**Kick-off: folding camera quadcopter**

A chain of outdoor and camera shops wants a folding quadcopter with a stabilised 4K camera and satellite positioning. It will sell it under its own label to walkers and holidaymakers, and repair it at its own counters. Plan for 60,000 a year.

What they need:

- Take-off mass 666 g and height 80 mm. Folded, it goes into a bag pocket of 220 x 170 mm in plan.
- An 11.1 V supply, 58 W in the hover and 40 minutes on a charge.
- Every motor mount carries 4 N upwards.
- The camera aims from level to straight down. It holds its picture while the aircraft tilts by up to 30° in any direction or wanders 20° in heading.
- The aircraft stands on paving. The camera must not touch flat ground, even when the power is off.
- It can also record while standing in still air at 35 °C. Use is outdoors and in the dry.
- It charges from an ordinary USB-C lead, and takes a microSD card of 15 x 11 x 1 mm that the owner can reach.
- An owner can change a propeller blade with one hand tool. A shop counter can change a whole arm without breaking any other part.
- Nobody should need a tool to unfold it or to swap its battery.

The factory cost, with battery, should stay below US$ 85. The chain's price leaves no room for exotic materials or much hand fitting.

Our works has a toolroom, machining, presswork, plastics moulding, finishing and an assembly hall. Regular suppliers cover castings, forgings, extrusions, springs, rubber, composites, circuit boards, motors and optics.

Please come back with a layout, the main calculations and a list of what still needs testing. If a target can't be met, say so and by how much.

## Design

**1. Large rotors, because endurance is the hardest target**

666 g weighs 6.53 N, or 1.63 N a rotor. Three 3,500 mAh cells hold 11.1 x 3.5 = 38.9 Wh, so 40 minutes allows 58 W. The ideal hover power of a 195 mm disc is 1.63^1.5 / √(2 x 1.225 x 0.0299) = 7.7 W; a 150 mm disc would need 10 W. I take 195 mm. A fourth 60 g cell would break the mass limit, since I estimate 626 g without it.

Bought 1,400 rpm/V outrunners drive the rotors directly. At 626 g I estimate 0.021 N m in the hover against 0.025 rated, and 0.046 N m at 3.3 N of thrust against a peak of 0.05. That takes 0.046 x 1,400 / 9.55 = 6.7 A, under the 7 A limit of each drive. Both peaks have under a tenth to spare on an estimate, so a thrust stand must confirm them; otherwise a stronger motor is needed.

**2. Arms on two levels, so that they fold past each other**

Each arm is 91 mm from pivot to motor. With all four at one height, front and rear arms would have to fold end to end, with pivots 2 x (91 + 12.4) = 207 mm apart. Nose and hinge housings bring that to about 240 mm, and the pocket is 220. So the front arms lie 37.5 mm above the rear ones, and the pivots are 161 mm apart. In flight the discs overlap by 2.4 mm in plan, but run 45 mm apart in height.

The price is height. A folded front leg passes 2.7 mm over the rear hub, so the front arm can hardly come down. The top of the front hub is at 84.1 mm.

**3. A moulded arm and a hinge without play in the hover**

A carbon tube would need a separate hub and motor cup. One PA6-GF30 moulding forms both, with a wire channel between them, which serves the cost aim. It is weakest where the wires leave: 4 N x 84 mm on about 67 mm³ is 5 MPa.

Inside each hub a 34 N spring presses an acetal cam into two opposite grooves of the lower shell, with one such pair for each end of the 96° fold. I estimate 0.16 to 0.19 N m of hold, against 0.05 N m from the motor. The spring also presses the hub up against a shim: 34 N x 6 mm = 204 N mm, against 1.63 N x 85 mm = 139 N mm in the hover. At 4 N the hub tips, but its 0.1 mm of end float limits that to about 0.8 mm at the motor.

**4. Front legs that fold, and skids behind**

The high front arms need long legs. Fixed ones would strike the folded rear arms, so they fold up under the front arms. Two steel leaves hold each leg. Over a corner of the knuckle each carries 21 N: 10.5 N x 4.5 mm x 6 / (5 x 0.25²) = about 900 MPa. That is high, so their life needs testing. The legs also keep the antennas upright and away from the boards. Two short TPU skids carry the tail.

**5. The battery is the roof**

A drawer in the tail would put 180 g of cells about 30 mm behind the thrust centre, and take the place of the video module and its card slot. Instead the pack drops in from above, close to the thrust centre, and its cap is part of the skin. Two sprung side latches hold it. A five-way 25 A blade connector takes the estimated 21 A at full thrust. USB-C is in the cap.

**6. Three camera axes**

Two axes would leave heading wander in the picture. The order is yaw, roll, pitch, with ±30°, ±36°, and 40° up to 130° down. Each motor gives 2 mN m, which holds 20 g at 10 mm off its axis; a balanced camera needs far less. Pitch also has a 5 x 8 x 2.5 ball bearing at its idle end. Four silicone dampers carry the whole gimbal.

**7. Heat and wires**

The video module gives off 3 W. With a finned sink it has 95 cm², so in still air 3 / (0.0095 x 8) = about 40 K of rise. Louvres at the foot and top of the fins let air through.

Each arm carries three motor wires and two lamp wires, and the front arms an antenna cable too. They leave beside the hub with a loop for the fold, and rubber grips hold the motor and lamp wires on both sides of it. The camera's thin wires pass through hollow motor shafts, and their plugs go through endwise.

**Making**

- Shells, legs and most gimbal parts: injection-moulded PC-ABS, with V0 grade for the battery case. Walls are mostly 1.2 to 1.4 mm, and the shells' sides have 0.6° of draft. Side vents, louvres and latch windows need slides.
- Arms, arm covers, blades, hubs and gimbal plate: moulded PA6-GF30, for stiffness.
- Cams and latches: moulded acetal. Skids and foot pads: TPU. Wire grips: TPE. Lamp covers: PC.
- Hinge pins: turned from free-cutting steel. Leg leaves: stamped from spring strip.
- Heat sink: die-cast aluminium, with tapered fins.
- Nose window, face plate, cell shield and cell pad: die-cut sheet.
- Bought: motors, bearings, dampers, cells, camera, radio, satellite and flow modules, connectors and screws.

**Assembly and service**

1. Build the battery, solder its looped leads, close it and weld it.
2. Build camera, yoke and yaw arm, threading the wires as the motors go in.
3. Build each arm with its captive hinge, motor, leg or foot, lamp, wires and cover.
4. Fit the skids and sensor panel to the lower shell, then the flow and video modules, heat sink, flight board, bay wall and gimbal.
5. Set the arms on their lower journals, plug in antennas and camera, then fit the motor board and solder the arm leads.
6. Fit the satellite module and the hinge shims in the upper shell, and close it with four hinge screws and four in the battery bay. Tape in the window.
7. Fit propellers and battery, calibrate and test the hover.

To change an arm, peel off the window, take out the eight screws and unsolder its leads. A front arm also needs the motor board lifted, to reach the antenna plug.

**Check against the brief**

- Mass 666 g: estimated 626 g, to be weighed. The centre of mass is an estimated 8 mm forward, so the front motors work harder.
- Height 80 mm: missed, 84.1 mm. The battery's roof is over as well, at 82 mm, so a lower front hub alone would not cure it: will the chain accept 84.1 mm?
- Folded plan 220 x 170 mm: met, 194 x 149 mm over the folded blades, and about 200 mm long with the gimbal at its yaw stop.
- 11.1 V: met, 3 x 3.7 V in series.
- 58 W and 40 minutes: missed by estimate. Four motors at 17 W and about 7 W of electronics make 75 W, or 31 minutes. At 75 W, 40 minutes take 50 Wh, or 180 x 50 / 38.9 = 231 g of cells, which is 51 g more where 40 g are free, and lifting them takes still more power. Will the chain accept 75 W and 31 minutes?
- 4 N a mount: the arm is met, at 5 MPa against about 100 MPa for moist PA6-GF30; the hinge's tipping and the shells' hinge housings are to be tested.
- Camera angles: met. The worst cases need 30° up, 120° down, 30° of roll and 20° of yaw, or about 24° with tilt and wander together. With the nose 30° down, the front blades would enter the upper corners of a 100° lens's view: their path passes about 43 mm beside, 57 mm ahead of and 55 mm above the lens, which is 31° off its axis, or about 30° if the tilt is partly sideways. So I take a lens of 55° across the corners, which sees only 27.5° off its axis. The price is width of view: tan 27.5° / tan 50° = 0.44 of what 100° would show. With 20° of heading wander on top of the tilt the blades would still show, but the brief asks for one or the other.
- Standing on paving: met. Pads 98 mm ahead and skids 58 mm behind end level, with the centre of mass between.
- Outdoors in the dry: not shown for sunlight; the PC-ABS needs a UV-stabilised grade.
- Camera off the ground: 1.7 mm remains at the roll stop; sag of the dampers is to be tested.
- Still air at 35 °C: not shown. The module reaches about 75 °C, to be tested, without the other boards' heat in the shell. That and the module's limit must be worked out, and the louvres enlarged if it is passed.
- USB-C and microSD: both openings are provided. The charger and motor-drive circuits must still be checked against data sheets.
- Blade change: met, two socket screws and one key.
- Arm change: to be tried at a counter; it needs a soldering iron and fresh tape.
- Unfolding and battery swap without tools: met, with 0.19 / 0.091 = about 2 N at a motor and 7 N on each latch.
- Cost: not costed, so US$ 85 is still open. Quotes and cycle times for 60,000 a year must be added up before release. One-piece moulded arms, bought motors and taped trim serve it.

**Open points**

The model below still has the 84.1 mm and the 3,500 mAh cells.

- Release waits for the chain's answers on height and on flight time, and for the costing.
- Still to test: mass, peak torque and current, leaf life, hinge and housings, damper sag, module heat and an arm change.

design.py (build123d, millimetres) builds the pieces and their assembly, and ends with product, the parts list, where each made piece names the folder of its shop programs. Its other words: bodies: what moves as one, the first standing still; joins: how the copies of a body hold; joints: a tree, each at 0 in the pose drawn; stops: copies that meet at the end of a range; followers: pushed along until they touch; springs: their two ends; cables: drawn only; order: each copy with the way it comes from, and how far; show: about six seconds of the product at work; bends: pressed aside as the other moves; yearly: how many are made in a year; spec: the ratings, loads, sizes and flows of such a product; drives: what moves each axis; tools: tool points with their payload; balances: it walks, flies, swims or balances. Part 1 of 3:

FILE: design.py
"""Folding camera quadcopter. The nose points to -y, and +x is its left side."""
import functools
import math

from build123d import *


CUT, KEEP = Mode.SUBTRACT, Mode.INTERSECT
SIDES = (1, -1)  # left, right
ALONG = Plane.YZ  # sketches in (y, z), depths in x
ACROSS = Plane((0, 0, 0), x_dir=(-1, 0, 0), z_dir=(0, 1, 0))  # sketches in (-x, z), depths in y

# Mouldings
WALL, THIN, GAP = 1.4, 1.2, 0.2
GATE_ROOM = 0.4  # a gated face stands back by this much, for the gate's stub
DRAFT, POST_DRAFT = 0.6, 1
LEAN, POST_LEAN = math.tan(math.radians(DRAFT)), math.tan(math.radians(POST_DRAFT))

# Body
BELLY, CHIN, LEDGE = 4.6, 42, 68.4
FLOOR = BELLY + WALL
SEAM_HIGH, SEAM_LOW = 55.5, 18.2
NOSE, BAY_MOUTH, TAIL = -103.3, -65, 77
FLANK_LOW, FLANK_HIGH = 23.2, 22.85  # half widths of the two shells at the high seam
SEAM = [(-150, SEAM_HIGH), (-19.5, SEAM_HIGH, 5), (-13, SEAM_LOW, 5), (150, SEAM_LOW)]
NOSE_PLAN = [(23.6, NOSE, 2), (26.5, -94, 6)]
CHIN_PLAN = [(23.4, NOSE + 0.1, 7), (26.4, -94, 6)]
CROWN = [  # y, half width, foot, top, fullness
    (-102.5, 27, 64, 67.5, 0.4), (-102, 27.2, 64, 70.6, 0.4), (-100.6, 27.4, 64, 73.9, 0.4), (-97.8, 27.7, 64, 76.8, 0.4),
    (-93, 28, 64, 78.9, 0.4), (-86, 28.1, 64, 80.3, 0.43), (-76, 27.9, 64.4, 81.2, 0.5), (-62, 27, 65.6, 81.7, 0.66),
    (-44, 25.5, 67.4, 81.9, 0.86), (-22, 24.5, 68.7, 82, 0.98), (2, 24.3, 69, 81.9, 1), (26, 24.3, 69, 81.6, 1),
    (46, 24.3, 68.6, 81, 1), (60, 24.4, 67.8, 80.2, 1), (70, 24.5, 66.8, 79, 1), (78, 24.5, 66, 77.2, 1)]
SHOULDER = [(41.7, -87), (41.3, -54.5, 3.5), (31.5, -47.5, 1), (31, -41), (26, -33), (16, -26.3)]
SHOULDER_FRONT, SHOULDER_SWEEP, SHOULDER_TOP = (26.4, -94.5), 20, 66.8
BRACKET = [(28.4, 47.5), (28.4, 60), (39.5, 65.5, 4), (41.6, 70.5, 4), (41.6, 89.4, 3.5), (20, 89), (13.5, 81), (17.5, 73)]
BRACKET_FRONT, BRACKET_TOP, POST_TOP = 44.2, 28.6, 31.5
WINDOW_W, WINDOW_H, WINDOW_Z, WINDOW_T, WINDOW_TILT = 43.8, 12, 59.3, 1, 0.7
VENT_Y, VENT_Z, VENT_PITCH, VENTS = -1.5, 29.2, 5.1, 8
HOLE_PITCH, PERFORATION = (2.25, 2.7), [(10.35, -31.5, 17), (6.3, 50.5, 15)]  # the belly's four fields: x, y, rows
PANEL_Y, PANEL_W, PANEL_L, FLOW_EYE = 11, 27, 34, (2.5, 20)
SKID_X, SKID_Y, SKID_PEGS = 13.8, 58.4, 3.6
BAY_WALL_Y, BAY_WALL_TOP, DUCT_X, DUCT_DEEP = -58, 45, 16.3, 4.8
CARD_SLOT, NAIL_NOTCH = (12, 1.9), (7, 3.6)  # width and height; microSD card, 11 x 15 x 1
LOUVRE, LOUVRE_PITCH, LOUVRES, LOUVRE_ROWS = (12, 1.6), 3.6, 7, (31, 59)  # in the tail, at the foot and the top of the heat sink's fins

# Battery
PACK_FRONT, PACK_REAR, TRAY = -54, 45.5, 37.4
PACK_RIM, FLAP_Z, BAY_HALF = 69, 47.5, 21.1
PACK_SEAM = [(PACK_FRONT, PACK_RIM), (-5.5, PACK_RIM, 4.5), (-1.8, FLAP_Z, 2.5), (PACK_REAR, FLAP_Z, 2.5)]
TUB_FLOOR = TRAY + GAP + THIN
CELL, CELL_Y, CELL_PAD, CELL_SHIELD = (30, 86, 10.5), -8.5, (20, 36, 2, 4), (30.6, 52, 2, 0.25)  # the cells have 1.5 mm to swell
SHIELD_Y, THERMISTOR_Y, THERMISTOR_HOLE = CELL_Y + (CELL[1] - CELL_SHIELD[1]) / 2, 28, 6
CELL_TOP = TUB_FLOOR + 3 * CELL[2]
LATCH_Y, LATCH_Z, LATCH_W, LATCH_H, LATCH_TRAVEL = 22, 54.5, 17.5, 8, 1.5
NICHE_X, LATCH_X, LATCH_SEAT, LATCH_POCKET, LATCH_SLOT = 16.6, 18.6, 17.05, 4.7, 11.4
BARB_PLAY = 0.3  # under the tray, so that the barb also catches with the latch at the top of its window
SPRUE_WELL = (6, 0.5)  # in the tray, for the stub of the tub's sprue
RAMP_HALF, RAMP_FOOT, RAMP_TOP = 3.2, (17.1, 60), (16.5, 63.5)  # the tub's ramps for the latch springs
GUIDE_X, GUIDE_PLAY = 14, 0.1  # the bay's guide ribs
PORT_Y, PORT_Z = 6, 71.8
PLUG_Y, BUTTON_Y, BUTTON_SEAT, BUTTON_TOP, BUTTON_TRAVEL, SKIRT_R, SWITCH_H = 39.6, 27, 78, 81.6, 0.5, 5.4, 2.1
SOCKET_SCREWS, SOCKET_EAR, EAR_T, PLUS_SIDE = (23.4, 0), 5, 1.5, 1  # plus lies on the left in pack and aircraft alike
GAUGE = [(x, 16) for x in (-6, -2, 2, 6)]

# Arms: u runs from the pivot to the motor, z from the arm's underside
PIVOT_X, PIVOT_Y, FRONT_Z, REAR_Z = 31.5, 80.6, 47.5, 10
ARM, SPLAY, FOLD = 91, 10, 96
ARM_HALF, ARM_TAPER, ARM_LEAN, ARM_TOP = 6.8, 0.006, 0.7, 13.8
NECK, NECK_HALF, NECK_WALL, HUB_D, ARM_FLOOR, CHANNEL_START = 12, 5.3, 1.65, 12, 1.3, 7.4
FRONT_CREASE, FRONT_SLOPE, FRONT_SEAT, FRONT_CUP = 6.5, 1.1, 12, 15.7
REAR_CREASE, REAR_SLOPE, REAR_SEAT, REAR_CUP = 8, 0.3, 4.4, -2
CUP_D, CUP_BORE, BLEND_R = 24.8, 22, 5
COVER_SCREWS, COVER_WELL, COVER_START = (17, 61), 2.8, CHANNEL_START + GAP + GATE_ROOM
STRIP_U, STRIP_L, STRIP_W, STRIP_H, FOOT_R = 43.5, 28, 4.6, 4.4, 10
STRIP_TAB, STRIP_GATE = (2.2, 3), 2.4  # half width and height of the strip's tab, and its gate, which lies free over the arm's floor
LIGHT_SCREW_U, LIGHT_Z = 25.5, 6
JOURNAL, HUB_BORE, SHIM_T, END_FLOAT, LEAD_IN = 8, 8.2, 0.3, 0.1, 0.3
PIN_D, PIN_FOOT_D, PIN_BORE, PIN_FOOT, PIN_SHOULDER, PIN_TOP, HINGE_HEAD = 4, 5.2, 2.4, -1, 1.4, 12.4, -2.3
LUG_TOP, CAM_TOP, WEB_Z, KEY_R, KEY_W = 1.6, 3.6, 9.8, 4.9, 2.6
RING_Z, RING_WIRE, RING_GROOVE = WEB_Z + THIN, 0.8, (3.2, 0.9)  # DIN 7993 A4
GROOVE_ROOT, GROOVE_MOUTH, GROOVE_DEEP = 6, 26, 0.8  # half angles and depth of the detent, whose flanks rise at 35 degrees
PAST_STOP, CAM_RISE = 5, 0.22  # each groove lies past its stop, so the cam rests on the ramp and presses the arm home

GRIP_T, GRIP_U, GRIP_SQUEEZE = 2, 21.2, 0.4
PHASE_D, LAMP_D, COAX_D, WIRE_PITCH = 1.1, 0.7, 0.8, 1.15
BUNDLE_V, BUNDLE_Z, COAX_V, COAX_Z = 3.6, 8.65, -3.25, 7.5  # in the arm
LANE_X, LAMP_LANE, WIRE_Z = 10.4, 12.5, 34.2  # over the motor board
DUCT_SHIFT = 4.6  # the front lanes lie this much further out in the bay wall's ducts

# Legs: from the pin, x outward
LEG_U, LEG_Z, KNUCKLE, KNUCKLE_R, LEG_PIN, LEG_PIN_L = 2.5, 3.4, 3.5, 2.2, 2, 20
LEG_FACE, LEG_COVER_T, LEG_STEP, LEG_END, PAD_H = 7.7, 1.5, -15.5, -47.9, 3
LEAF, LEAF_CORNER, LEAVES, LEAF_SPAN, LEAF_PRELOAD = (5, 19, 0.25), 0.3, 2, 16, 0.4
LEAF_Z = LEG_Z + KNUCKLE - LEAF_PRELOAD / 2  # the leaves are drawn flat, half their preload into the knuckle and half into the ears
BLOCK_ROOF, BLOCK_TOP, BLOCK_LIP = 8.95, 8.5, 2.3
BLOCK_FLAT = 10.5  # on the rim, for the gate's stub

# Motors and propellers
BELL_D, BELL_FOOT, MOTOR_H, MOTOR_BOLTS = 24, 4.3, 16.5, 6
PROP_HUB_D, HUB_BASE_T, HUB_CAP_Z, HUB_H, BLADE_SCREW_Z = 14.6, 2.6, 5.3, 8.1, 6.1
BLADE_PIVOT, ROOT_R, ROOT_T, ROOT_L, BLADE_Z, BLADE_POSE = 4.3, 3.1, 2.5, 6.8, 3.95, 45
EYE_R, EYE_BLEND, EYE_ROOM = 3.9, 2, 3  # the blade's eye, and half the gap that it has between the cap's two stops
BLADE = [  # radius; leading edge y, z; trailing edge y, z
    (BLADE_PIVOT + ROOT_L, ROOT_R, 0, -ROOT_R, 0, ROOT_T, ROOT_T, 0), (13, 4.6, 0.8, -4.6, -0.7, 2.3, 1.6, 0.1), (15.5, 6.3, 1.8, -7.6, -2, 2.2, 0.9, 0.4),
    (19, 7.5, 2.4, -11.3, -3.7, 2, 0.8, 0.7), (23, 8.2, 2.6, -13.7, -4.7, 1.9, 0.8, 0.9), (28, 8.6, 2.6, -14.6, -5.1, 1.8, 0.8, 1),
    (35, 8.9, 2.6, -14.2, -4.9, 1.7, 0.8, 1), (45, 9, 2.5, -12.5, -4.1, 1.5, 0.8, 0.9), (57, 8.6, 2.2, -10.4, -2.9, 1.4, 0.8, 0.8),
    (70, 7.8, 2, -8.3, -1.7, 1.2, 0.8, 0.6), (81, 6.8, 1.9, -6.7, -0.6, 1.1, 0.8, 0.4), (89, 5.9, 1.8, -5.5, 0.1, 1, 0.8, 0.3),
    (94, 5.1, 1.7, -4.7, 0.6, 1, 0.8, 0.2), (96.5, 4.3, 1.7, -4.1, 0.8, 1, 0.8, 0.2), (97.6, 3.2, 1.6, -3.3, 0.9, 1, 0.8, 0.1)]
TIP = 12  # the section where the tip's corners begin

# Gimbal
YAW_Y, PITCH_Y, ROLL_Z, BOSS_Z = -85.7, -94, 20.8, 37.4
POD_D, POD_H, POD_BOLTS, POD_WALL, POD_BORE = 14, 6.8, 5, 1.3, 3  # the gimbal motors
YAW_SEAT, ROLL_SEAT, YAW_RIM = 40.3, -70.6, 41.5
YAW_RANGE, ROLL_RANGE, PITCH_RANGE, YAW_LUG, PITCH_LUG = 30, 36, (-40, 130), 8, 10  # the stops, and their lugs' half angles
IDLE_BEARING, BEARING_GRIP, CABLE_SLOT = (5, 8, 2.5), 0.04, (10.6, 12.8, 1.7)  # MR85 and its interference; the slot's ends and half width
PLATE_Z, FRAME_Z, PLATE_T, FRAME_T = YAW_SEAT + POD_H, 53, 1.3, 2.2
DAMPERS = [(s * 12, y) for y in (-92.5, -72) for s in SIDES]
FRAME_POSTS = [(s * x, y) for x, y in ((17.5, -97.3), (21.8, -76)) for s in SIDES]
BARREL_R, BARREL_HALF, YOKE_WEB, YOKE_END, YOKE_HALF_H, YOKE_SIDE = 10.3, 12.1, 16.4, 14.4, 7.5, 20.1
YOKE_SCREWS = [(12, 3.6), (12, -3.6)]
FACE_W, FACE_H, FACE_Y, FACE_T, LENS_X, LENS_HOLE = 21.4, 14, -11, 0.8, 3.6, 5.8
FACE_PLATE = (FACE_W - 2.2, FACE_H - 2.2, 2.2)

MOTOR_BOARD, MOTOR_BOARD_Y, MOTOR_BOARD_Z = (40, 58, 1.6), 16, 28
SHELL_POSTS = [(s * 16.6, y) for y in (-8.5, 40.5) for s in SIDES]
PILOTS, PILOT_D = (34, 0), 1.5  # pegs that locate the motor board
FLIGHT_BOARD, FLIGHT_Y, FLIGHT_Z, FLIGHT_HOLES = (39, 40, 1), -33, 17, (31, 32)
GIMBAL_BOARD, GIMBAL_BOARD_Y, GIMBAL_BOARD_Z, GIMBAL_HOLES = (40, 36, 1), -80, 58, (32, 0)
PACK_BOARD, PACK_BOARD_X, PACK_BOARD_Y, PACK_BOARD_Z, PACK_HOLES = (41, 56, 0.8), 0.6, 13, PORT_Z + 1.6, (26, 44)  # the port hangs under it
STRIP_BOARD, RING_BOARD_D, LIGHT_BOARD_T = (35, 7), 18, 0.8
VIDEO, VIDEO_Y, VIDEO_Z, VIDEO_HOLES, VIDEO_CAN = (27.4, 42, 1), 54, 18.4, (23, 20), 2.6
SINK, SINK_Y, SINK_Z = (27.4, 26, 1.6), 61, VIDEO_Z + VIDEO[2] + VIDEO_CAN + 0.4  # squeezes the thermal pad by a fifth
FLOW_HOLES, FLOW_Z = (18, 0), 11.5
GPS_Y, GPS_HOLES, GPS_Z = -74, (26, 0), 71  # under the nose's dome, with the compass 110 mm from the pack's leads

# Where the cables meet the boards, in each board's own x and y: all
CHANNEL_Y, PHASE_X, PHASE_PITCH, LAMP_PADS, LINK_OUT = 8, 17.8, 4.6, (16.6, 17.4), (0, -25.4)  # motor board
LINK_IN, VIDEO_PLUG, FLOW_PLUG, GPS_PLUG, GIMBAL_PLUG = (0, 9), (4.6, 16.4), (-5.1, 16.4), (-15, 5), (0, -16)  # flight board
POD_PLUGS, HOST_PLUG, CAMERA_PLUG, CABLE_HOLE = [(-13, -13.5), (0, -13.5), (13, -13.5)], (12, 14), (-12, 14), 5  # gimbal board
LEAD_Y, CELL_LEAD_X, PACK_LEAD_X, TAP_PITCH, PORT_X = 25.3, 17.6, 7.5, 2, 18.4  # battery board
STRIP_PADS, RING_PADS, ANTENNA_SOCKET = (-10, 0), (-7.4, 0), (10.5, -10)


def mirrored(half):
    """A whole outline from the corners of its right half."""
    return [*half, *[(-p[0], *p[1:]) for p in reversed(half)]]


def sided(points, side):
    return [(side * p[0], *p[1:]) for p in points]


def oblong(x0, x1, y0, y1, r=0):
    return [(x0, y0, r), (x1, y0, r), (x1, y1, r), (x0, y1, r)]


def grid(size, y=0):
    """The two or four holes of a pattern."""
    return [(s * size[0] / 2, y + t * size[1] / 2) for t in ((-1, 1) if size[1] else (0,)) for s in SIDES]


def polar(r, angle):
    return r * math.cos(math.radians(angle)), r * math.sin(math.radians(angle))


def sector(r0, r1, start, end):
    """A lug or notch whose two flanks run to the axis."""
    return [polar(r0, start), polar(r1, start), polar(r1, end), polar(r0, end)]


def outline(points, inset=0.0):
    """A face through corners (x, y) or (x, y, radius), with its sides moved in by inset."""
    if sum(a[0] * b[1] - a[1] * b[0] for a, b in zip(points, [*points[1:], points[0]])) < 0:
        points = points[::-1]
    spots, corners = [Vector(*p[:2]) for p in points], []
    for k, p in enumerate(points):
        a, b = (spots[k] - spots[k - 1]).normalized(), (spots[(k + 1) % len(spots)] - spots[k]).normalized()
        inward = Vector(-a.Y - b.Y, a.X + b.X) / (1 + a.dot(b))
        corner, turn = spots[k] + inward * inset, math.atan2(a.cross(b).Z, a.dot(b))
        if len(p) > 2 and p[2]:
            r = max(p[2] - inset * math.copysign(1, turn), 0.2)
            reach = r * math.tan(abs(turn) / 2)
            corners.append((corner - a * reach, corner + (inward - inward.normalized()) * math.copysign(r, turn), corner + b * reach))
        else:
            corners.append((corner,))
    edges = []
    for here, after in zip(corners, [*corners[1:], corners[0]]):
        if len(here) > 1:
            edges.append(Edge.make_three_point_arc(*here))
        edges.append(Edge.make_line(here[-1], after[0]))
    return Face(Wire(edges))


def tiers(points, levels, mode=Mode.ADD, plane=Plane.XY):
    """A feature through one outline at several (height, inset): draft and chamfers."""
    loft([plane.offset(z) * outline(points, inset) for z, inset in levels], ruled=True, mode=mode)


def pad(points, root, tip, mode=Mode.ADD, plane=Plane.XY, inset=0.0):
    """A pad or pocket with draft, widest at its root or mouth."""
    tiers(points, [(root, inset), (tip, inset + abs(tip - root) * LEAN)], mode, plane)


def prism(points, start, end, mode=Mode.ADD, plane=Plane.XY, inset=0.0):
    extrude(plane.offset(start) * outline(points, inset), end - start, dir=plane.z_dir, mode=mode)


def boss(spots, d, root, tip, mode=Mode.ADD, plane=Plane.XY, lean=LEAN):
    """Round bosses or wells with draft, d across at the root or mouth."""
    radii = [d / 2, d / 2 - abs(tip - root) * lean][::1 if tip > root else -1]
    with Locations(*[plane.location * Pos(x, y, (root + tip) / 2) for x, y in spots]):
        Cone(*radii, abs(tip - root), mode=mode)


def bore(spots, d, start, end, mode=CUT, plane=Plane.XY):
    with Locations(*[plane.location * Pos(x, y, (start + end) / 2) for x, y in spots]):
        Cylinder(d / 2, abs(end - start), mode=mode)


def lead_in(spots, d, mouth, into):
    """The chamfer at a bore's mouth; into is the way the bore runs along z."""
    boss(spots, d + 2 * LEAD_IN + 0.2, mouth - 0.1 * into, mouth + (LEAD_IN + 0.1) * into, CUT, lean=1)


def screw_posts(spots, screw, root, tip, deep):
    """Posts for thread-forming screws, with a lead-in."""
    boss(spots, 2 * screw + 2 * abs(tip - root) * POST_LEAN + 0.05, root, tip, lean=POST_LEAN)
    into = math.copysign(1, root - tip)
    boss(spots, 0.84 * screw, tip, tip + into * deep, CUT, lean=POST_LEAN)
    bore(spots, screw, tip, tip + into * 0.3)


CENTRE = [(0, 0)]
MOTOR_AXIS = [(ARM, 0)]
MOTOR_HOLES = [polar(MOTOR_BOLTS, a) for a in (180, 60, -60)]
POD_HOLES = [(POD_BOLTS, 0), (-POD_BOLTS, 0)]
BLADE_HOLES = [(BLADE_PIVOT, 0), (-BLADE_PIVOT, 0)]
PIVOTS = [(s * PIVOT_X, t * PIVOT_Y, z) for t, z in ((-1, FRONT_Z), (1, REAR_Z)) for s in SIDES]  # front left, front right, rear left, rear right
HEADINGS = [-SPLAY, 180 + SPLAY, SPLAY, 180 - SPLAY]
FOLDS = [1, -1, -1, 1]  # the way each arm turns to fold
ARMS = [Location(p, (0, 0, a)) for p, a in zip(PIVOTS, HEADINGS)]


# ---------------------------------------------------------------- Body

@functools.cache
def above_seam():
    with BuildPart() as room:
        prism([*SEAM, (150, 150), (-150, 150)], -100, 100, plane=ALONG)
    return room.part


@functools.cache
def crown(wall=0.0):
    """The dome that runs from the nose over the battery to the tail."""
    sections = []
    for k, (y, half, foot, top, full) in enumerate(CROWN):
        before, after = CROWN[max(k - 1, 0)], CROWN[min(k + 1, len(CROWN) - 1)]
        slope = math.atan2(after[3] - before[3], after[0] - before[0])
        y, half, foot = y + wall * math.sin(slope), half - wall, foot - wall / 2
        rise = (top - wall * math.cos(slope) - foot) * 32 / (20 + 10 * full)
        arch = mirrored([(full * half, foot + rise), (half, foot + full * rise), (half, foot)][::-1])
        skirt = [(-half, y, foot), (-half, y, 0), (half, y, 0), (half, y, foot)]
        sections.append(Wire([Edge.make_bezier(*[(x, y, z) for x, z in arch]), *[Edge.make_line(a, b) for a, b in zip(skirt, skirt[1:])]]))
    return Solid.make_loft(sections)


@functools.cache
def upper_skin(wall=0.0):
    plan = mirrored([*NOSE_PLAN, (26, -80, 30), (FLANK_HIGH, -58, 30), (FLANK_HIGH, 70, 6), (17, TAIL, 4)])
    foot = (SEAM_LOW - 3, wall - (SEAM_HIGH - SEAM_LOW + 3) * LEAN)
    with BuildPart() as cap:
        add(crown(wall))
        tiers(oblong(-30, 30, NOSE - 0.5 + wall, -88), [(0, 0), (LEDGE - 1.6 - wall, 0), (LEDGE - wall, 1.6)])
    with BuildPart() as skin:
        tiers(plan, [foot, (90, wall + (90 - SEAM_HIGH) * LEAN)])
        add(cap.part, mode=KEEP)
    return skin.part


@functools.cache
def hull(wall=0.0):
    """The lower body, with the chamfered belly and the two grip notches."""
    plan = mirrored([(FLANK_LOW, BAY_MOUTH, 1.8), (FLANK_LOW, 70, 6), (17, TAIL, 4)])
    low = wall + (SEAM_HIGH - BELLY) * LEAN
    notch = [(18.7, 0), (18.9, 9), (21.3, 9), (24, 12.5), (30, 12.5), (30, 0)]
    with BuildPart() as body:
        tiers(plan, [(BELLY + wall, low + 0.9 - wall / 2), (BELLY + 0.9 + wall / 2, low), (SEAM_HIGH + 2, wall - 2 * LEAN)])
        prism(mirrored([(17, BELLY - 1), (26, BELLY + 5), (26, 70)]), -80, 90, KEEP, ACROSS, wall)
        for s in SIDES:
            steps = [(-70, 0, 0), (-31 + wall / 2, 0, 0), (-25.5 + wall / 2, 4.4, -4.8)]
            loft([ACROSS.offset(y) * Pos(s * dx, dz) * outline(sided(notch, s), -wall) for y, dx, dz in steps], ruled=True, mode=CUT)
    return body.part


@functools.cache
def chin(wall=0.0):
    rear = [(26, BAY_MOUTH + 0.4)]
    levels = [(CHIN_PLAN, CHIN + wall, 2.4 + 0.4 * wall), (CHIN_PLAN, CHIN + 2.2 + 0.4 * wall, 0.1 + wall), (CHIN_PLAN, 50.5, wall),
              (NOSE_PLAN, 53.5, wall + 2 * LEAN), (NOSE_PLAN, SEAM_HIGH + 2, wall - 2 * LEAN)]
    with BuildPart() as body:
        loft([Pos(0, 0, z) * outline(mirrored(plan + rear), inset) for plan, z, inset in levels], ruled=True)
    return body.part


def lug_levels(bottom, seam, top, low_chamfer, high_chamfer, wall):
    """A hinge housing is widest at the seam and chamfered above and below."""
    low, high = wall + (seam - bottom) * LEAN, wall + (top - seam) * LEAN
    return [(bottom + wall, low + low_chamfer - 0.6 * wall), (bottom + low_chamfer + 0.4 * wall, low), (seam, wall),
            (top - high_chamfer - 0.4 * wall, high), (top - wall, high + high_chamfer - 0.6 * wall)]


@functools.cache
def shoulders(wall=0.0):
    plan = [(21.8, -100), (38, -95), *SHOULDER[:3], (31.2, -44), (21.8, -44)] if wall else [(16, -100), (38, -95), *SHOULDER]
    swept = Plane((*SHOULDER_FRONT, 0), x_dir=(*polar(1, 90 + SHOULDER_SWEEP), 0), z_dir=(*polar(1, SHOULDER_SWEEP), 0))
    with BuildPart() as body:
        tiers(plan, lug_levels(CHIN, SEAM_HIGH, SHOULDER_TOP + 1, 2.7, 3.4, wall))
        prism([(90, CHIN), (90, SHOULDER_TOP + 0.4), (0.15, SHOULDER_TOP + 0.4, 3.5), (0, SEAM_HIGH), (0.2, CHIN, 5)], -20, 50, KEEP, swept, wall)
        prism([(-10, 30), (-10, SHOULDER_TOP + 1.2), (-45, SHOULDER_TOP - 1.6), (-45, 30)], -110, -20, KEEP, ACROSS, wall)
        if wall:
            tiers([(21.8, -50), (31.2, -50), *SHOULDER[3:5], (21.8, -30.5)], [(CHIN + 1.5 + wall, wall + 0.3), (SEAM_HIGH, wall + 0.15), (SHOULDER_TOP - 1.6 - wall, wall + 0.3)])
        mirror(about=Plane.YZ)
    return body.part


@functools.cache
def brackets(wall=0.0):
    plan = [(21.7, BRACKET_FRONT), *[(x + 0.35, y) for x, y in BRACKET[:2]], *BRACKET[2:], (17.5, 63), (21.7, 63)] if wall else [(17.5, BRACKET_FRONT - 2), *BRACKET]
    with BuildPart() as body:
        tiers(plan, lug_levels(BELLY, SEAM_LOW, BRACKET_TOP, 2, 1.2, wall))
        post = [(21.7, BRACKET_FRONT + 0.2), (28.2, 47.7), (28.2, 62), (21.7, 66)]
        tiers(post, [(SEAM_LOW + 1, wall), (POST_TOP - 1.2 - 0.4 * wall, wall + 0.15), (POST_TOP - wall, 1.2 + 0.6 * wall)])
        mirror(about=Plane.YZ)
    return body.part


def arm_half(u):
    return ARM_HALF - ARM_TAPER * (u - NECK)


@functools.cache
def arm_pockets():
    """What the arms sweep. The two sides of each pocket are its stops."""
    with BuildPart() as pockets:
        for place, way, seam, crease in zip(ARMS, FOLDS, [SEAM_HIGH] * 2 + [SEAM_LOW] * 2, [FRONT_CREASE] * 2 + [REAR_CREASE] * 2):
            folded = [Vector(u, arm_half(u) + 0.05).rotate(Axis.Z, FOLD) for u in (60, 0)]
            side = -NECK_HALF - 0.05
            plan = [(40, side), (40, 60), *[(p.X, p.Y) for p in folded], (-6.4, -2.4), (-3.4, -6.2), (2, -6.2), (4, side)]
            level = seam - place.position.Z
            tiers([(u, way * v) for u, v in plan], [(-0.3, 0.1), (level, 0), (ARM_TOP + 0.3, 0.09)], plane=Plane(place))
    return pockets.part


@functools.cache
def camera_bay(front=-68):
    """The open front of the lower body."""
    with BuildPart() as bay:
        prism(mirrored([(6, 7.8), (6.1, 8.8), (16.8, 8.8), (17, 11), (19.8, 11), (21.1, 12.8), (21.7, 60)]), front, -62.5, plane=ACROSS)
    return bay.part


WINDOW = Plane((0, NOSE, WINDOW_Z), x_dir=(1, 0, 0), z_dir=(0, -1, 0)).rotated((WINDOW_TILT, 0, 0))


@functools.cache
def window_seat():
    with BuildPart() as seat:
        for half, high, start, end in ((WINDOW_W / 2 + 0.1, WINDOW_H / 2 + 0.1, 0, 1.4), (WINDOW_W / 2 - 1.2, WINDOW_H / 2 - 1.2, -2.2, 0)):
            prism(mirrored([(half + 0.15, -high, 2.5), (half, high, 2.5)]), start, end, plane=WINDOW)
    return seat.part


@functools.cache
def bezel():
    with BuildPart() as rim:
        half, high = WINDOW_W / 2 + 1.4, WINDOW_H / 2 + 1.6
        prism(mirrored([(half - 0.05, WINDOW_Z - high, 3.6), (half + 0.05, SEAM_HIGH), (half - 0.1, WINDOW_Z + high, 3.6)]), NOSE - 2, NOSE + 1.2, plane=ACROSS)
        prism([(NOSE - 1.05, 50), (NOSE - 1.15, SEAM_HIGH), (NOSE - 0.98, 70), (NOSE + 5, 70), (NOSE + 5, 50)], -30, 30, KEEP, ALONG)
    return rim.part


@functools.cache
def lower_room(wall=WALL):
    with BuildPart() as room:
        add([hull(wall), chin(wall), shoulders(wall), brackets(wall)])
        prism([(NOSE - 5, 49.3 + wall), (NOSE + 1.2 + wall, 48 + wall), (NOSE + 1.5 + wall, 30), (NOSE - 5, 30)], -17, 17, CUT, ALONG)  # behind the chin's recess
    return room.part


def rib(x0, x1, y0, y1, root, tip):
    pad(oblong(x0, x1, y0, y1), root, tip)


def detent_ridges(turn, rise, mode):
    """Two ridges or grooves whose flanks run to the pivot, so that they bear along a line."""
    profile = [(GROOVE_ROOT, LUG_TOP - GROOVE_DEEP + rise), (GROOVE_MOUTH, LUG_TOP + rise)]
    for angle in (turn, turn + 180):
        plane = ALONG.rotated((0, 0, angle))
        loft([plane.offset(r) * outline(mirrored([(r * math.tan(math.radians(half)), z) for half, z in profile])) for r in (1.5, 4.6)], ruled=True, mode=mode)


def hinge_braces(upper):
    """A solid block that ties each arm's open stop to its journal, and a rib beside it."""
    with BuildPart() as braces:
        for place, way, seam in zip(ARMS, FOLDS, [SEAM_HIGH] * 2 + [SEAM_LOW] * 2):
            plan = [(-0.7, -16), (0.7, -16), (0.7, -4.6), (3.6, -4.6), (3.6, -16), (14, -16), (14, 0.7), (-0.7, 0.7)]
            pad([(u, way * v) for u, v in plan], ARM_TOP + 5 if upper else -5.5, seam - place.position.Z, plane=Plane(place))
        add(shoulders(WALL / 2) + brackets(WALL / 2), mode=KEEP)
    return braces.part


def lower_lug(way):
    """The lower journal of an arm, with a detent groove for each end of the fold."""
    with BuildPart() as lug:
        boss(CENTRE, 10.8, -4.6, -END_FLOAT)
        bore(CENTRE, JOURNAL, -END_FLOAT, LUG_TOP, Mode.ADD)
        for turn in (-PAST_STOP, FOLD + PAST_STOP):
            detent_ridges(way * turn, 0, CUT)
        bore(CENTRE, PIN_FOOT_D + 0.15, PIN_FOOT, LUG_TOP)
    return lug.part


def lower_fittings():
    """Ribs that locate the upper shell and the bay wall, and the posts of the boards."""
    with BuildPart() as ribs:
        for y in (2, 18, 32):
            rib(19.9, 21.6, y - 0.65, y + 0.65, FLOOR, SEAM_LOW + 2)
        for y in (BAY_WALL_Y - 0.75, BAY_WALL_Y + THIN + 0.75):
            rib(9, 15, y - 0.55, y + 0.55, FLOOR - 0.2, FLOOR + 2.5)
        rib(19.2, 22.2, BAY_WALL_Y + THIN, BAY_WALL_Y + THIN + 1.6, 10.2, 34)
        for _, y in SHELL_POSTS[::2]:
            rib(17.8, 22.2, y - 0.65, y + 0.65, FLOOR - 0.4, SEAM_LOW - 1)
        prism([(18.5, 0), (18.5, FLOOR - 0.7), (24, FLOOR + 3), (24, 0)], -80, 80, CUT, Plane.XZ)
        mirror(about=Plane.YZ)
    with BuildPart() as fittings:
        screw_posts(SHELL_POSTS, 2, FLOOR - 0.2, MOTOR_BOARD_Z, 6)
        screw_posts(grid(FLIGHT_HOLES, FLIGHT_Y), 2, FLOOR - 0.2, FLIGHT_Z - 1.5, 6)
        screw_posts(grid(VIDEO_HOLES, SINK_Y), 2, FLOOR - 0.2, VIDEO_Z, 6)
        boss(grid(PILOTS, MOTOR_BOARD_Y), 3.4, FLOOR - 0.2, MOTOR_BOARD_Z)
        bore(grid(PILOTS, MOTOR_BOARD_Y), PILOT_D, MOTOR_BOARD_Z, MOTOR_BOARD_Z + 1.8, Mode.ADD)
        boss(grid(PILOTS, MOTOR_BOARD_Y), PILOT_D, MOTOR_BOARD_Z + 1.8, MOTOR_BOARD_Z + 2.3, lean=0.6)
        screw_posts(grid(FLOW_HOLES, FLOW_EYE[1]), 1.7, FLOOR - 0.2, FLOW_Z, 5)
        screw_posts(FRAME_POSTS, 2, CHIN + 1, FRAME_Z, 6.5)
        add([ribs.part, *[place * lower_lug(way) for place, way in zip(ARMS, FOLDS)]])
    return fittings.part


@functools.cache
def gimbal_opening():
    with BuildPart() as opening:
        prism(mirrored([(12.5, -97), (12.5, -93.5), (19, -93.5), (19, -70), (21.6, -68), (21.6, -64)]), CHIN - 0.5, CHIN + 4)
    return opening.part


def card_slot():
    """Takes the memory card through the tail, with a notch for a nail."""
    (slot, high), (nail, deep) = CARD_SLOT, NAIL_NOTCH
    with BuildPart() as notch:
        prism(mirrored([(nail / 2 - 0.8, SEAM_LOW - deep, 1), (nail / 2, SEAM_LOW - high), (slot / 2, SEAM_LOW - high), (slot / 2 + 0.1, SEAM_LOW + 1)]), TAIL - 3, TAIL + 1, plane=ACROSS)
    return notch.part


def make_lower_shell():
    with BuildPart() as holes:
        leaning = Plane((0, NOSE, 48.6), x_dir=(-1, 0, 0), z_dir=(0, 1, POST_LEAN))
        tiers(mirrored([(19.6, -8.6), (13.6, 0, 1.8)]), [(-0.5, 0), (1.05, 1)], plane=leaning)  # chin recess
        for x, y, z in PIVOTS:
            bore([(x, y)], 4.7, z - 6, z + HINGE_HEAD, Mode.ADD)
            bore([(x, y)], PIN_BORE, z + HINGE_HEAD, z + PIN_FOOT, Mode.ADD)
            bore([(x, y)], PIN_FOOT_D + 0.15, z + PIN_FOOT, z, Mode.ADD)
        bore([FLOW_EYE], 7.4, 0, FLOOR + 1, Mode.ADD)
        bore([(0, PANEL_Y + t * 13.5) for t in SIDES], 2.1, 0, FLOOR + 1, Mode.ADD)
        bore([(s * SKID_X, SKID_Y + t * SKID_PEGS) for s in SIDES for t in SIDES], 2, 0, FLOOR + 1, Mode.ADD)
    with BuildPart() as shell:
        add([hull(), chin(), shoulders(), brackets(), bezel()])
        add([above_seam(), lower_room()], mode=CUT)
        add(hinge_braces(upper=False))
        add([camera_bay(), gimbal_opening(), window_seat(), arm_pockets(), card_slot()], mode=CUT)
        add(lower_fittings())
        add(holes.part, mode=CUT)
        with BuildSketch(Plane.XY.offset(BELLY)):
            for x, y, rows in PERFORATION:
                with Locations((x, y), (-x, y)), GridLocations(*HOLE_PITCH, 3, rows):
                    Circle(0.55)
        extrude(amount=WALL, mode=CUT)
    return shell.part


@functools.cache
def pack_space(gap=0.0):
    """All that lies inside the battery's seam."""
    with BuildPart() as space:
        prism([(PACK_FRONT - 0.4, 95), *PACK_SEAM, (PACK_REAR + 0.6, 95)], -30, 30, plane=ALONG, inset=gap)
    return space.part


@functools.cache
def battery_bay(wall=0.0):
    with BuildPart() as bay:
        tiers(oblong(-BAY_HALF, BAY_HALF, PACK_FRONT + 0.35, PACK_REAR - 0.1), [(TRAY - wall, -wall), (90, -wall - (90 - TRAY) * LEAN)])
    return bay.part


@functools.cache
def upper_room(wall=WALL):
    with BuildPart() as room:
        add(upper_skin(wall))
        tiers(oblong(-30, 30, PACK_FRONT - wall, PACK_REAR + wall), [(TRAY - wall, 0), (90, -(90 - TRAY) * LEAN - 0.3)], CUT)
        add([shoulders(wall), brackets(wall)])
        pad(oblong(-28, 28, -89, -66), SEAM_HIGH - 1, SHOULDER_TOP - 2 - wall)  # the wires' way from the shoulders
    return room.part


def flank(z):
    return FLANK_HIGH + (SEAM_HIGH - z) * LEAN


def pack_end(end, z):
    """The tub's front (-1) or rear (1) face at a height."""
    return (PACK_REAR - 0.15 if end > 0 else PACK_FRONT + 0.25) - end * (PACK_RIM + GAP - z) * LEAN


def upper_fittings():
    """Upper journals with the shims' seats, screw wells, posts and ribs."""
    seat = ARM_TOP + SHIM_T
    with BuildPart() as lug:
        boss(CENTRE, JOURNAL, PIN_TOP + LEAD_IN, PIN_TOP, lean=1)
        bore(CENTRE, JOURNAL, PIN_TOP + LEAD_IN, seat, Mode.ADD)
        boss(CENTRE, JOURNAL + 0.6, ARM_TOP + 4.2, seat)
        for angle in (0, 45, 90, 135):
            pad(oblong(-HUB_D / 2, HUB_D / 2, -0.55, 0.55), ARM_TOP + 4.2, seat, plane=Plane.XY.rotated((0, 0, angle)))
    with BuildPart() as fittings:
        screw_posts(grid(GPS_HOLES, GPS_Y), 2, GPS_Z + 10, GPS_Z, 5.6)
        add(crown(WALL / 2), mode=KEEP)
        boss(SHELL_POSTS, 7.2, TRAY - 1, MOTOR_BOARD_Z + MOTOR_BOARD[2])
        for s in SIDES:
            rib(s * 4.1, s * 6, BAY_WALL_Y - 0.7, PACK_FRONT - 0.8, 80.8, BAY_WALL_TOP + 0.1)  # holds the bay wall down
            for end in SIDES:  # keep the battery level on its way in
                guide = [(pack_end(end, z) + end * out, z) for z, out in ((TRAY - 0.2, GUIDE_PLAY), (64, GUIDE_PLAY), (67, 0.7), (TRAY - 0.2, 0.9))]
                prism(guide, s * (GUIDE_X - 1.5), s * (GUIDE_X + 1.5), plane=ALONG)
        add([place * lug.part for place in ARMS])
    return fittings.part


@functools.cache
def tray():
    """Where the battery's floor and front wall hang into the lower shell."""
    with BuildPart() as block:
        tiers(oblong(0.2 - BAY_HALF, BAY_HALF - 0.2, PACK_FRONT - WALL + 0.2, -10), [(TRAY - WALL, 0), (SEAM_HIGH + 1, -0.2)])
    return block.part


def vents():
    border = [(-5.4, 33.7, 2), (-4.2, 24.8, 2), (38.2, 24.8, 2), (37, 33.7, 2)]
    with BuildPart() as slots:
        with BuildSketch(ALONG.offset(20.5)):
            with Locations(*[(VENT_Y + k * VENT_PITCH, VENT_Z) for k in range(VENTS)]):
                SlotOverall(5.4, 1.6, rotation=98)
        extrude(amount=4)
        extrude(ALONG.offset(flank(VENT_Z) - 0.25) * (outline(border) - outline(border, 0.5)), 1, dir=(1, 0, 0))
        mirror(about=Plane.YZ)
    return slots.part


def louvres():
    with BuildPart() as slots:
        with BuildSketch(ACROSS.offset(TAIL - 2)):
            with Locations(*[(0, z) for z in LOUVRE_ROWS]), GridLocations(LOUVRE_PITCH, 0, LOUVRES, 1):
                SlotOverall(*LOUVRE, rotation=90)
        extrude(amount=4)
    return slots.part


def make_upper_shell():
    with BuildPart() as holes:
        for x, y, z in PIVOTS:
            bore([(x, y)], 1.75, z + PIN_TOP - 1, z + ARM_TOP + 3.5, Mode.ADD)
        boss(SHELL_POSTS, 4.8, TRAY, MOTOR_BOARD_Z + MOTOR_BOARD[2] + WALL)
        bore(SHELL_POSTS, 2.2, MOTOR_BOARD_Z, TRAY, Mode.ADD)
        prism(oblong(-9, 9, PLUG_Y - 3.4, PLUG_Y + 3.4, 0.5), TRAY - 3, TRAY + 1)
        boss([(0, CELL_Y)], SPRUE_WELL[0], TRAY, TRAY - SPRUE_WELL[1], lean=1)
        for s in SIDES:
            prism(sided(oblong(NICHE_X - 0.2, LATCH_X + 1.5, LATCH_Y - LATCH_SLOT / 2, LATCH_Y + LATCH_SLOT / 2), s), TRAY - 3, TRAY + 1)
    with BuildPart() as shell:
        add([upper_skin(), shoulders(), brackets(), bezel()])
        add(above_seam(), mode=KEEP)
        add(upper_room(), mode=CUT)
        add([tray(), hinge_braces(upper=True)])
        add([battery_bay(), pack_space(), window_seat(), arm_pockets()], mode=CUT)
        add(upper_fittings())
        add([holes.part, vents(), louvres()], mode=CUT)
    return shell.part


def make_nose_window():
    with BuildPart() as window:
        with BuildSketch():
            RectangleRounded(WINDOW_W, WINDOW_H, 2.5)
        extrude(amount=WINDOW_T)
    return window.part


def make_sensor_panel():
    with BuildPart() as panel:
        tiers(oblong(-PANEL_W / 2, PANEL_W / 2, -PANEL_L / 2, PANEL_L / 2, 4.5), [(0, 0), (-0.3, 0), (-1.2, 0.9)])
        bore([(0, t * 13.5) for t in SIDES], 2, 0, WALL, Mode.ADD)
        bore([(s * 6.3, -8) for s in SIDES], 10, -1.05, -2)  # blanks for a second pair of sensors
        bore([(-3.6, FLOW_EYE[1] - PANEL_Y)], 2.6, -1.05, -2)
        with BuildSketch():
            with Locations((FLOW_EYE[0], FLOW_EYE[1] - PANEL_Y)):
                RectangleRounded(3.6, 5.6, 1.2)
        extrude(amount=-2, mode=CUT)
    return panel.part


def make_skid():
    with BuildPart() as skid:
        loft([outline(oblong(-1.8, 1.8, -6.8, 6.8, 0.6)), Pos(0, 0, -BELLY) * outline(oblong(-1.5, 1.5, -4.3, 4.3, 0.6))], ruled=True)
        bore([(0, t * SKID_PEGS) for t in SIDES], 2, 0, WALL, Mode.ADD)
        boss([(0, t * SKID_PEGS) for t in SIDES], 2.6, WALL, WALL + 1.4, lean=0.35)  # barbs
    return skid.part


DUCTS = [[(x - 4.4, BAY_WALL_TOP), (x - 4.4, 12.6, 4.2), (x + 4.4, 12.6, 4.2), (x + 4.4, BAY_WALL_TOP)] for x in (DUCT_X, -DUCT_X)]


def duct_rooms():
    with BuildPart() as rooms:
        for duct in DUCTS:
            pad([(x, z + 5 * (z == BAY_WALL_TOP), *r) for x, z, *r in duct], THIN, THIN - DUCT_DEEP, plane=ACROSS, inset=THIN)
    return rooms.part


def make_bay_wall():
    """The back of the camera bay: air slots, and a wire duct on each side."""
    with BuildPart() as wall:
        prism(mirrored([(16.9, FLOOR), (17.1, 10.8), (20.2, 10.8), (21.1, 12.4), (21.4, BAY_WALL_TOP)]), 0, THIN, plane=ACROSS)
        for duct in DUCTS:
            seam = outline(duct, -0.6) & outline(oblong(-DUCT_X - 2.5, DUCT_X + 2.5, 0, BAY_WALL_TOP + 1))
            extrude(ACROSS * seam, 0.3, dir=(0, 1, 0), mode=CUT)
            pad(duct, 0.3, -DUCT_DEEP, plane=ACROSS)
        add(duct_rooms(), mode=CUT)
        with BuildSketch(ACROSS):
            with Locations((0, 25.5)), GridLocations(6.8, 12.5, 3, 2):
                SlotOverall(10, 2, rotation=90)
        extrude(amount=THIN, mode=CUT)
    return wall.part

# ---------------------------------------------------------------- Battery

@functools.cache
def cap_room(wall=WALL):
    with BuildPart() as room:
        add(upper_skin(wall))
        pad(oblong(-30, 30, PACK_FRONT - 0.2, PACK_REAR + 0.1), PACK_RIM - 1, 90, KEEP, inset=wall + GAP)
        tiers(oblong(-flank(40), flank(40), PACK_FRONT - 5, PACK_REAR + 5), [(40, wall), (PACK_RIM + GAP, wall + (PACK_RIM + GAP - 40) * LEAN)])
    return room.part


def cap_windows(reach=24):
    """The two latch windows and the charging port."""
    with BuildPart() as windows:
        for s in SIDES:
            prism(oblong(LATCH_Y - LATCH_W / 2, LATCH_Y + LATCH_W / 2, LATCH_Z - LATCH_H / 2, LATCH_Z + LATCH_H / 2, 1.5), s * 21, s * reach, plane=ALONG, inset=-GAP)
        with BuildSketch(ALONG.offset(20.5)):
            with Locations((PORT_Y, PORT_Z)):
                RectangleRounded(9.4, 3.7, 1.6)  # USB-C receptacle, 8.94 x 3.26; its mouth lies 0.3 under the skin
        extrude(amount=reach - 20.5)
    return windows.part


PACK_POSTS = [(x + PACK_BOARD_X, y) for x, y in grid(PACK_HOLES, PACK_BOARD_Y)]


def make_battery_cap():
    with BuildPart() as cap:
        add(upper_skin())
        add(pack_space(GAP), mode=KEEP)
        pad(oblong(-30, 30, PACK_FRONT - 0.1, PACK_REAR + 0.1), 40, 90, KEEP, inset=GAP)
        add(cap_room(), mode=CUT)
        for s in SIDES:
            for y in (-42, -28):  # ribs that are welded to the tub's rim
                pad(sided(oblong(18.6, 22, y - 0.6, y + 0.6), s), 79, PACK_RIM + GAP)
        add(upper_skin(), mode=KEEP)
        add(cap_windows(), mode=CUT)
        screw_posts(PACK_POSTS, 1.7, 80, PACK_BOARD_Z + PACK_BOARD[2], 5)
        boss([(0, BUTTON_Y)], 9.6, 80.6, BUTTON_SEAT)
        boss([(0, BUTTON_Y)], 7.5, BUTTON_SEAT, 83, CUT, lean=POST_LEAN)
        bore(GAUGE, 1.4, 78, 85)
    return cap.part


def tub_plan():
    half, niche = BAY_HALF - 0.05, LATCH_W / 2 + 1.4
    return mirrored([(half, PACK_FRONT + 0.25, 2), (half, LATCH_Y - niche), (NICHE_X + 0.15, LATCH_Y - niche), (NICHE_X + 0.15, LATCH_Y + niche), (half, LATCH_Y + niche), (half, PACK_REAR - 0.15, 2)])


def ramp_room():
    """Above the ramps. A latch spring stands 1 mm over its seat until its ramp presses it home."""
    with BuildPart() as rooms:
        for s in SIDES:
            over = [RAMP_FOOT, RAMP_TOP, (CELL[0] / 2, RAMP_TOP[1] + 2), (CELL[0] / 2, PACK_RIM + 1), (LATCH_X, PACK_RIM + 1), (LATCH_X, RAMP_FOOT[1])]
            prism(sided(over, -s), LATCH_Y - RAMP_HALF, LATCH_Y + RAMP_HALF, plane=ACROSS)
        pad(oblong(-30, 30, LATCH_Y - RAMP_HALF + 0.05, LATCH_Y + RAMP_HALF - 0.05), PACK_RIM + 2, RAMP_FOOT[1] - 1, KEEP)
    return rooms.part


def make_battery_tub():
    with BuildPart() as tub:
        pad(tub_plan(), PACK_RIM + GAP, TRAY + GAP)
        pad(tub_plan(), PACK_RIM + GAP, TUB_FLOOR, CUT, inset=THIN)
        for s in SIDES:
            for y in (-42, -24, -6):  # ribs that hold the cells
                pad(sided(oblong(CELL[0] / 2 + 0.2, 20.2, y - 0.75, y + 0.75), s), TUB_FLOOR - 0.1, 66)
            seat = sided(oblong(NICHE_X - 0.7, RAMP_FOOT[0], LATCH_Y - RAMP_HALF + 0.4, LATCH_Y + RAMP_HALF - 0.4), s)
            tiers(seat, [(TRAY + GAP, (RAMP_FOOT[1] - TRAY - GAP) * LEAN), (RAMP_FOOT[1], 0), (RAMP_TOP[1], 0.05)])
        add(ramp_room(), mode=CUT)
        screw_posts(grid(SOCKET_SCREWS, PLUG_Y), 1.7, TUB_FLOOR - 0.1, TUB_FLOOR + SOCKET_EAR, 4.8)
        prism(oblong(-7, 7, PLUG_Y - 2.2, PLUG_Y + 2.2, 0.5), TRAY, TUB_FLOOR + 1, CUT)  # locates the socket's nose
    return tub.part


def make_battery_latch():
    """x points out of the battery from the latch's back, z from the middle of the button."""
    face, catch = flank(LATCH_Z) + 2 - LATCH_X, TRAY - WALL - BARB_PLAY - LATCH_Z
    button = oblong(-LATCH_W / 2, LATCH_W / 2, -LATCH_H / 2, LATCH_H / 2, 1.5)
    with BuildPart() as latch:
        prism(mirrored([(5, catch - 2.6), (5, TRAY + 2 - LATCH_Z), (LATCH_W / 2 + 1.1, -10), (LATCH_W / 2 + 1.1, 5.3)]), 0, 1.3, plane=ALONG)
        prism(button, 1.3, flank(LATCH_Z + 5) - WALL - LATCH_X, plane=ALONG, inset=-1)  # stops against the cap
        tiers(button, [(1.3, -0.03), (face - 0.9, 0.02), (face - 0.4, 0.5)], plane=ALONG)
        for z in (-2.4, 0, 2.4):
            tiers(oblong(-7.6, 7.6, z - 0.7, z + 0.7), [(face - 0.5, 0), (face, 0.3)], plane=ALONG)
        prism([(-1.3, catch), (-2.6, catch), (-2.6, catch - 0.6), (-1.3, catch - 2.6)], -5, 5, plane=ACROSS)  # barb with its lead-in
        boss(CENTRE, 5.2, 0, LATCH_POCKET, CUT, ALONG)
        for s in SIDES:
            prism(sided([(3.6, catch - 2.9), (5.3, catch - 2.9), (5.3, catch - 0.7)], s), -1, 4, CUT, ALONG)  # the corners find the slot
            pad(sided(oblong(3.7, LATCH_W / 2 - THIN, -2.7, 2.7, 0.5), s), 0, face - 1.7, CUT, ALONG)
    return latch.part


def coil(outer, wire, length):
    with BuildPart() as spring:
        with BuildSketch():
            Circle(outer / 2)
            Circle(outer / 2 - wire, mode=CUT)
        extrude(amount=length)
    return spring.part


LATCH_SPRING = dict(wire=0.55, outer=4.6, active_coils=3.5, free_length=7.25, fitted_length=round(LATCH_X + LATCH_POCKET - LATCH_SEAT, 2))  # 3.4 N at rest, 7 N to free
HINGE_SPRING = dict(wire=0.9, outer=7.4, active_coils=3, free_length=10.4, fitted_length=round(WEB_Z - CAM_TOP, 2))  # 34 N


def make_latch_spring():
    return coil(LATCH_SPRING["outer"], LATCH_SPRING["wire"], LATCH_SPRING["fitted_length"])


def make_power_button():
    """z from the battery board. Its stem stands just clear of the switch, and its skirt ends the stroke."""
    with BuildPart() as key:
        with BuildSketch(Plane.XZ):
            flange, top, stem = BUTTON_SEAT - PACK_BOARD_Z - PACK_BOARD[2], BUTTON_TOP - PACK_BOARD_Z - PACK_BOARD[2], SWITCH_H + 0.15
            Polygon((0, stem), (1, stem), (1.1, top - WALL), (2.35, top - WALL), (2.45, flange - THIN), (4.1, flange - THIN), (4.2, BUTTON_TRAVEL), (SKIRT_R, BUTTON_TRAVEL), (SKIRT_R - 0.1, flange),
                    (3.6, flange), (3.53, top - 0.4), (3.1, top), (0, top), align=None)
        revolve(axis=Axis.Z)
    return key.part


def sheet(width, length, r, thickness):
    with BuildPart() as blank:
        with BuildSketch():
            RectangleRounded(width, length, r)
        extrude(amount=thickness)
    return blank.part


def make_cell_shield():
    """Keeps the board's screws off the cells; the thermistor lies in its hole."""
    with BuildPart() as shield:
        add(sheet(*CELL_SHIELD))
        bore([(0, THERMISTOR_Y - SHIELD_Y)], THERMISTOR_HOLE, 0, CELL_SHIELD[3])
    return shield.part


def make_cell_pad():
    return sheet(*CELL_PAD)


# ---------------------------------------------------------------- Arms

def arm_top(u, slope):
    return ARM_TOP - (u - NECK) * math.tan(math.radians(slope))


def channel_plan(end):
    return [(u, s * half) for s in SIDES for u, half in [(CHANNEL_START, NECK_HALF - NECK_WALL), (NECK + 0.6, NECK_HALF - NECK_WALL), (NECK + 2, arm_half(NECK) - 1.9), (end, arm_half(end) - 1.9)][::s]]


def channel(end, more=0.0):
    with BuildPart() as room:
        pad(channel_plan(end), ARM_TOP + 0.5, ARM_FLOOR - more, inset=-more)
    return room.part


def cup_levels(bottom, crease, top):
    """The motor cup is widest at the arm's crease."""
    boss(MOTOR_AXIS, CUP_D, crease, bottom)
    if top > crease:
        boss(MOTOR_AXIS, CUP_D, crease, top, lean=POST_LEAN)


def beam(crease, slope, swell=0.0):
    """The six-sided arm with its neck and hub. It flares into the cup, and its top swells up to it."""
    def section(u, half, lean, rise=0.0):
        return ALONG.offset(u) * outline(mirrored([(half - lean, 0), (half, crease), (half - lean, min(arm_top(u, slope), ARM_TOP) + rise)]))

    start = ARM - math.sqrt((CUP_D / 2 + BLEND_R) ** 2 - (arm_half(ARM - 13) + BLEND_R) ** 2)
    rows = ((0, NECK_HALF, 0.15), (NECK - 0.6, NECK_HALF, 0.15), (NECK + 0.6, arm_half(NECK + 0.6), ARM_LEAN), (start, arm_half(start), ARM_LEAN))
    loft([section(*row) for row in rows], ruled=True)
    flare = [(run, BLEND_R - math.sqrt(BLEND_R ** 2 - run ** 2)) for run in (0, 1.1, 2.2, 3.3)] + [(4.6, 2.2)]
    loft([section(start + run, arm_half(start) + out, ARM_LEAN, swell * out) for run, out in flare])
    boss(CENTRE, HUB_D, crease, 0)
    boss(CENTRE, HUB_D, crease, ARM_TOP)


def wire_notch(way):
    """Where the wires leave the arm, on the side that folds against the body."""
    return [(CHANNEL_START, way * 3), (NECK - 1, way * 3), (NECK - 1, way * 7), (CHANNEL_START, way * 7)]


def arm_fittings(slope, way):
    """Hinge bores with the spring's web between them, two keyways, wire notch and cover posts."""
    for mouth, floor, into in ((0, WEB_Z, 1), (ARM_TOP, RING_Z, -1)):
        boss(CENTRE, HUB_BORE, mouth, floor, CUT)
        lead_in(CENTRE, HUB_BORE, mouth, into)
    bore(CENTRE, PIN_D + 0.2, WEB_Z, RING_Z)
    pad(oblong(-KEY_W / 2, KEY_W / 2, -KEY_R, KEY_R), 0, CAM_TOP + THIN, CUT, inset=-0.12)
    pad(wire_notch(way), ARM_TOP + 0.5, 6, CUT, inset=0.15)
    for u in COVER_SCREWS:
        screw_posts([(u, 0)], 1.7, ARM_FLOOR - 0.1, arm_top(u, slope) - COVER_WELL, 5)


STRIP = Pos(STRIP_U, -arm_half(STRIP_U) + ARM_LEAN) * Rot(0, 0, math.degrees(math.atan(ARM_TAPER)))
RAMP = [(ARM - 28.25, -0.01), (ARM - 14.25, 7.1), (ARM - 12.7, 7.1), (ARM - 12.7, -0.01)]  # the recess that takes the leg's fin


def strip_window():
    with BuildPart() as window:
        pad(oblong(-STRIP_L / 2, STRIP_L / 2, -3, STRIP_W, 1.5), -0.1, STRIP_H, plane=Plane(STRIP), inset=-0.1)
    return window.part


def fin_slot():
    with BuildPart() as slot:
        pad(oblong(ARM - 12.85, ARM - 9, -KNUCKLE - 0.4, KNUCKLE + 0.4), 0, FRONT_SEAT - WALL)
    return slot.part


@functools.cache
def make_front_arm_left():
    with BuildPart() as ramp:
        prism([(ARM - 31, 0), (ARM - 14.5, 8.4), (ARM, 8.4), (ARM, 0)], -8, 8, plane=Plane.XZ)
    with BuildPart() as arm:
        beam(FRONT_CREASE, FRONT_SLOPE, 1)
        cup_levels(0, FRONT_CREASE, FRONT_CUP)
        add(channel(ARM - 12.7) - ramp.part, mode=CUT)
        boss(MOTOR_AXIS, CUP_BORE, FRONT_CUP, FRONT_SEAT, CUT, lean=POST_LEAN)
        boss(MOTOR_AXIS, CUP_BORE, 0, FRONT_SEAT - WALL, CUT)
        loft([Plane.XZ.offset(s * (KNUCKLE + 0.4)) * outline(RAMP) for s in SIDES], mode=CUT)
        add(fin_slot(), mode=CUT)
        prism(oblong(ARM - 10.7, ARM - 8.2, -2.6, 2.6, 0.8), FRONT_SEAT - 2, FRONT_SEAT, CUT)  # for the motor's leads
        bore([(ARM + x, y) for x, y in MOTOR_HOLES], 2.2, FRONT_SEAT - 2, FRONT_SEAT)
        bore(MOTOR_AXIS, 5.2, FRONT_SEAT - 2, FRONT_SEAT)
        add(strip_window(), mode=CUT)
        screw_posts([(LIGHT_SCREW_U, 0)], 1.7, ARM_FLOOR - 0.1, LIGHT_Z, 4.9)
        rib(STRIP_U + 11.5, COVER_SCREWS[1] - 1.2, -0.55, 0.55, ARM_FLOOR - 0.1, LIGHT_Z)
        arm_fittings(FRONT_SLOPE, 1)
    return arm.part


@functools.cache
def make_rear_arm_left():
    with BuildPart() as arm:
        beam(REAR_CREASE, REAR_SLOPE)
        boss(MOTOR_AXIS, CUP_D + 0.3, ARM_TOP + 1, REAR_CREASE, CUT)
        pad(oblong(ARM - 11.3, ARM, -10, 10), ARM_TOP + 1, REAR_CREASE, CUT)
        cup_levels(REAR_CUP, REAR_CREASE, REAR_CREASE)
        add(channel(ARM - 12.7), mode=CUT)
        pad(oblong(ARM - 14, ARM - 9, -arm_half(ARM) + 1.9, arm_half(ARM) - 1.9), ARM_TOP + 0.5, REAR_SEAT, CUT)
        boss(MOTOR_AXIS, CUP_BORE, REAR_CREASE, REAR_SEAT, CUT)
        boss(MOTOR_AXIS, CUP_BORE, REAR_CUP, REAR_SEAT - WALL, CUT)
        prism(oblong(ARM - 10.5, ARM - 8.4, -2.6, 2.6, 0.8), REAR_SEAT - 2, REAR_SEAT, CUT)  # for the light's leads
        bore([(ARM + x, y) for x, y in MOTOR_HOLES], 2.2, REAR_SEAT - 2, REAR_SEAT)
        bore(MOTOR_AXIS, 5.2, REAR_SEAT - 2, REAR_SEAT)
        arm_fittings(REAR_SLOPE, -1)
    return arm.part


def other_hand(left):
    with BuildPart() as right:
        add(mirror(left, about=Plane.XZ, mode=Mode.PRIVATE))
    return right.part


def make_front_arm_right():
    return other_hand(make_front_arm_left())


def make_rear_arm_right():
    return other_hand(make_rear_arm_left())


def cover_place(slope):
    return Pos(NECK, 0, ARM_TOP) * Rot(0, slope, 0) * Pos(-NECK, 0, 0)


def make_arm_cover():
    """Closes the wire channel from above."""
    wells = [(u, 0) for u in COVER_SCREWS]
    with BuildPart() as cover:
        prism(channel_plan(ARM - 12.75), 0, -THIN, inset=0.2)
        prism(oblong(0, COVER_START, -NECK_HALF, NECK_HALF), 0, -THIN, CUT)
        boss(wells, 5.6, -THIN, -COVER_WELL)
        bore(wells, 3.6, 0, -COVER_WELL + THIN)
        bore(wells, 1.9, 0, -COVER_WELL)
    return cover.part


def make_arm_wire_grip():
    """Fills the channel behind the hinge. Its slits are narrower than the wires, and the cover squeezes it."""
    half, top = arm_half(GRIP_U) - 2, ARM_TOP - THIN - 0.15 + GRIP_SQUEEZE
    with BuildPart() as grip:
        prism(oblong(-half, half, ARM_FLOOR, top), 0, GRIP_T)
        for v, d, low, high in ((BUNDLE_V, PHASE_D, BUNDLE_Z - WIRE_PITCH, BUNDLE_Z + WIRE_PITCH), (BUNDLE_V, LAMP_D, BUNDLE_Z, top), (COAX_V, COAX_D, COAX_Z, top)):
            prism(oblong(v - 0.45 * d, v + 0.45 * d, low - d / 2, high + d / 2), 0, GRIP_T, CUT)
    return grip.part


def make_board_wire_grip():
    """Stands on the motor board's edge, and the battery's tray squeezes it."""
    level, top = WIRE_Z - MOTOR_BOARD_Z - MOTOR_BOARD[2], TRAY - WALL - MOTOR_BOARD_Z - MOTOR_BOARD[2] + GRIP_SQUEEZE
    with BuildPart() as grip:
        prism([(11, 0), (13.9, 0), (13.9, top), (8.2, top), (8.2, 3.1), (11, 3.1)], 0, GRIP_T)
        for x, d in ((LANE_X + WIRE_PITCH, PHASE_D), (LAMP_LANE, LAMP_D)):
            prism(oblong(0, x + d / 2, level - 0.45 * d, level + 0.45 * d), 0, GRIP_T, CUT)
    return grip.part
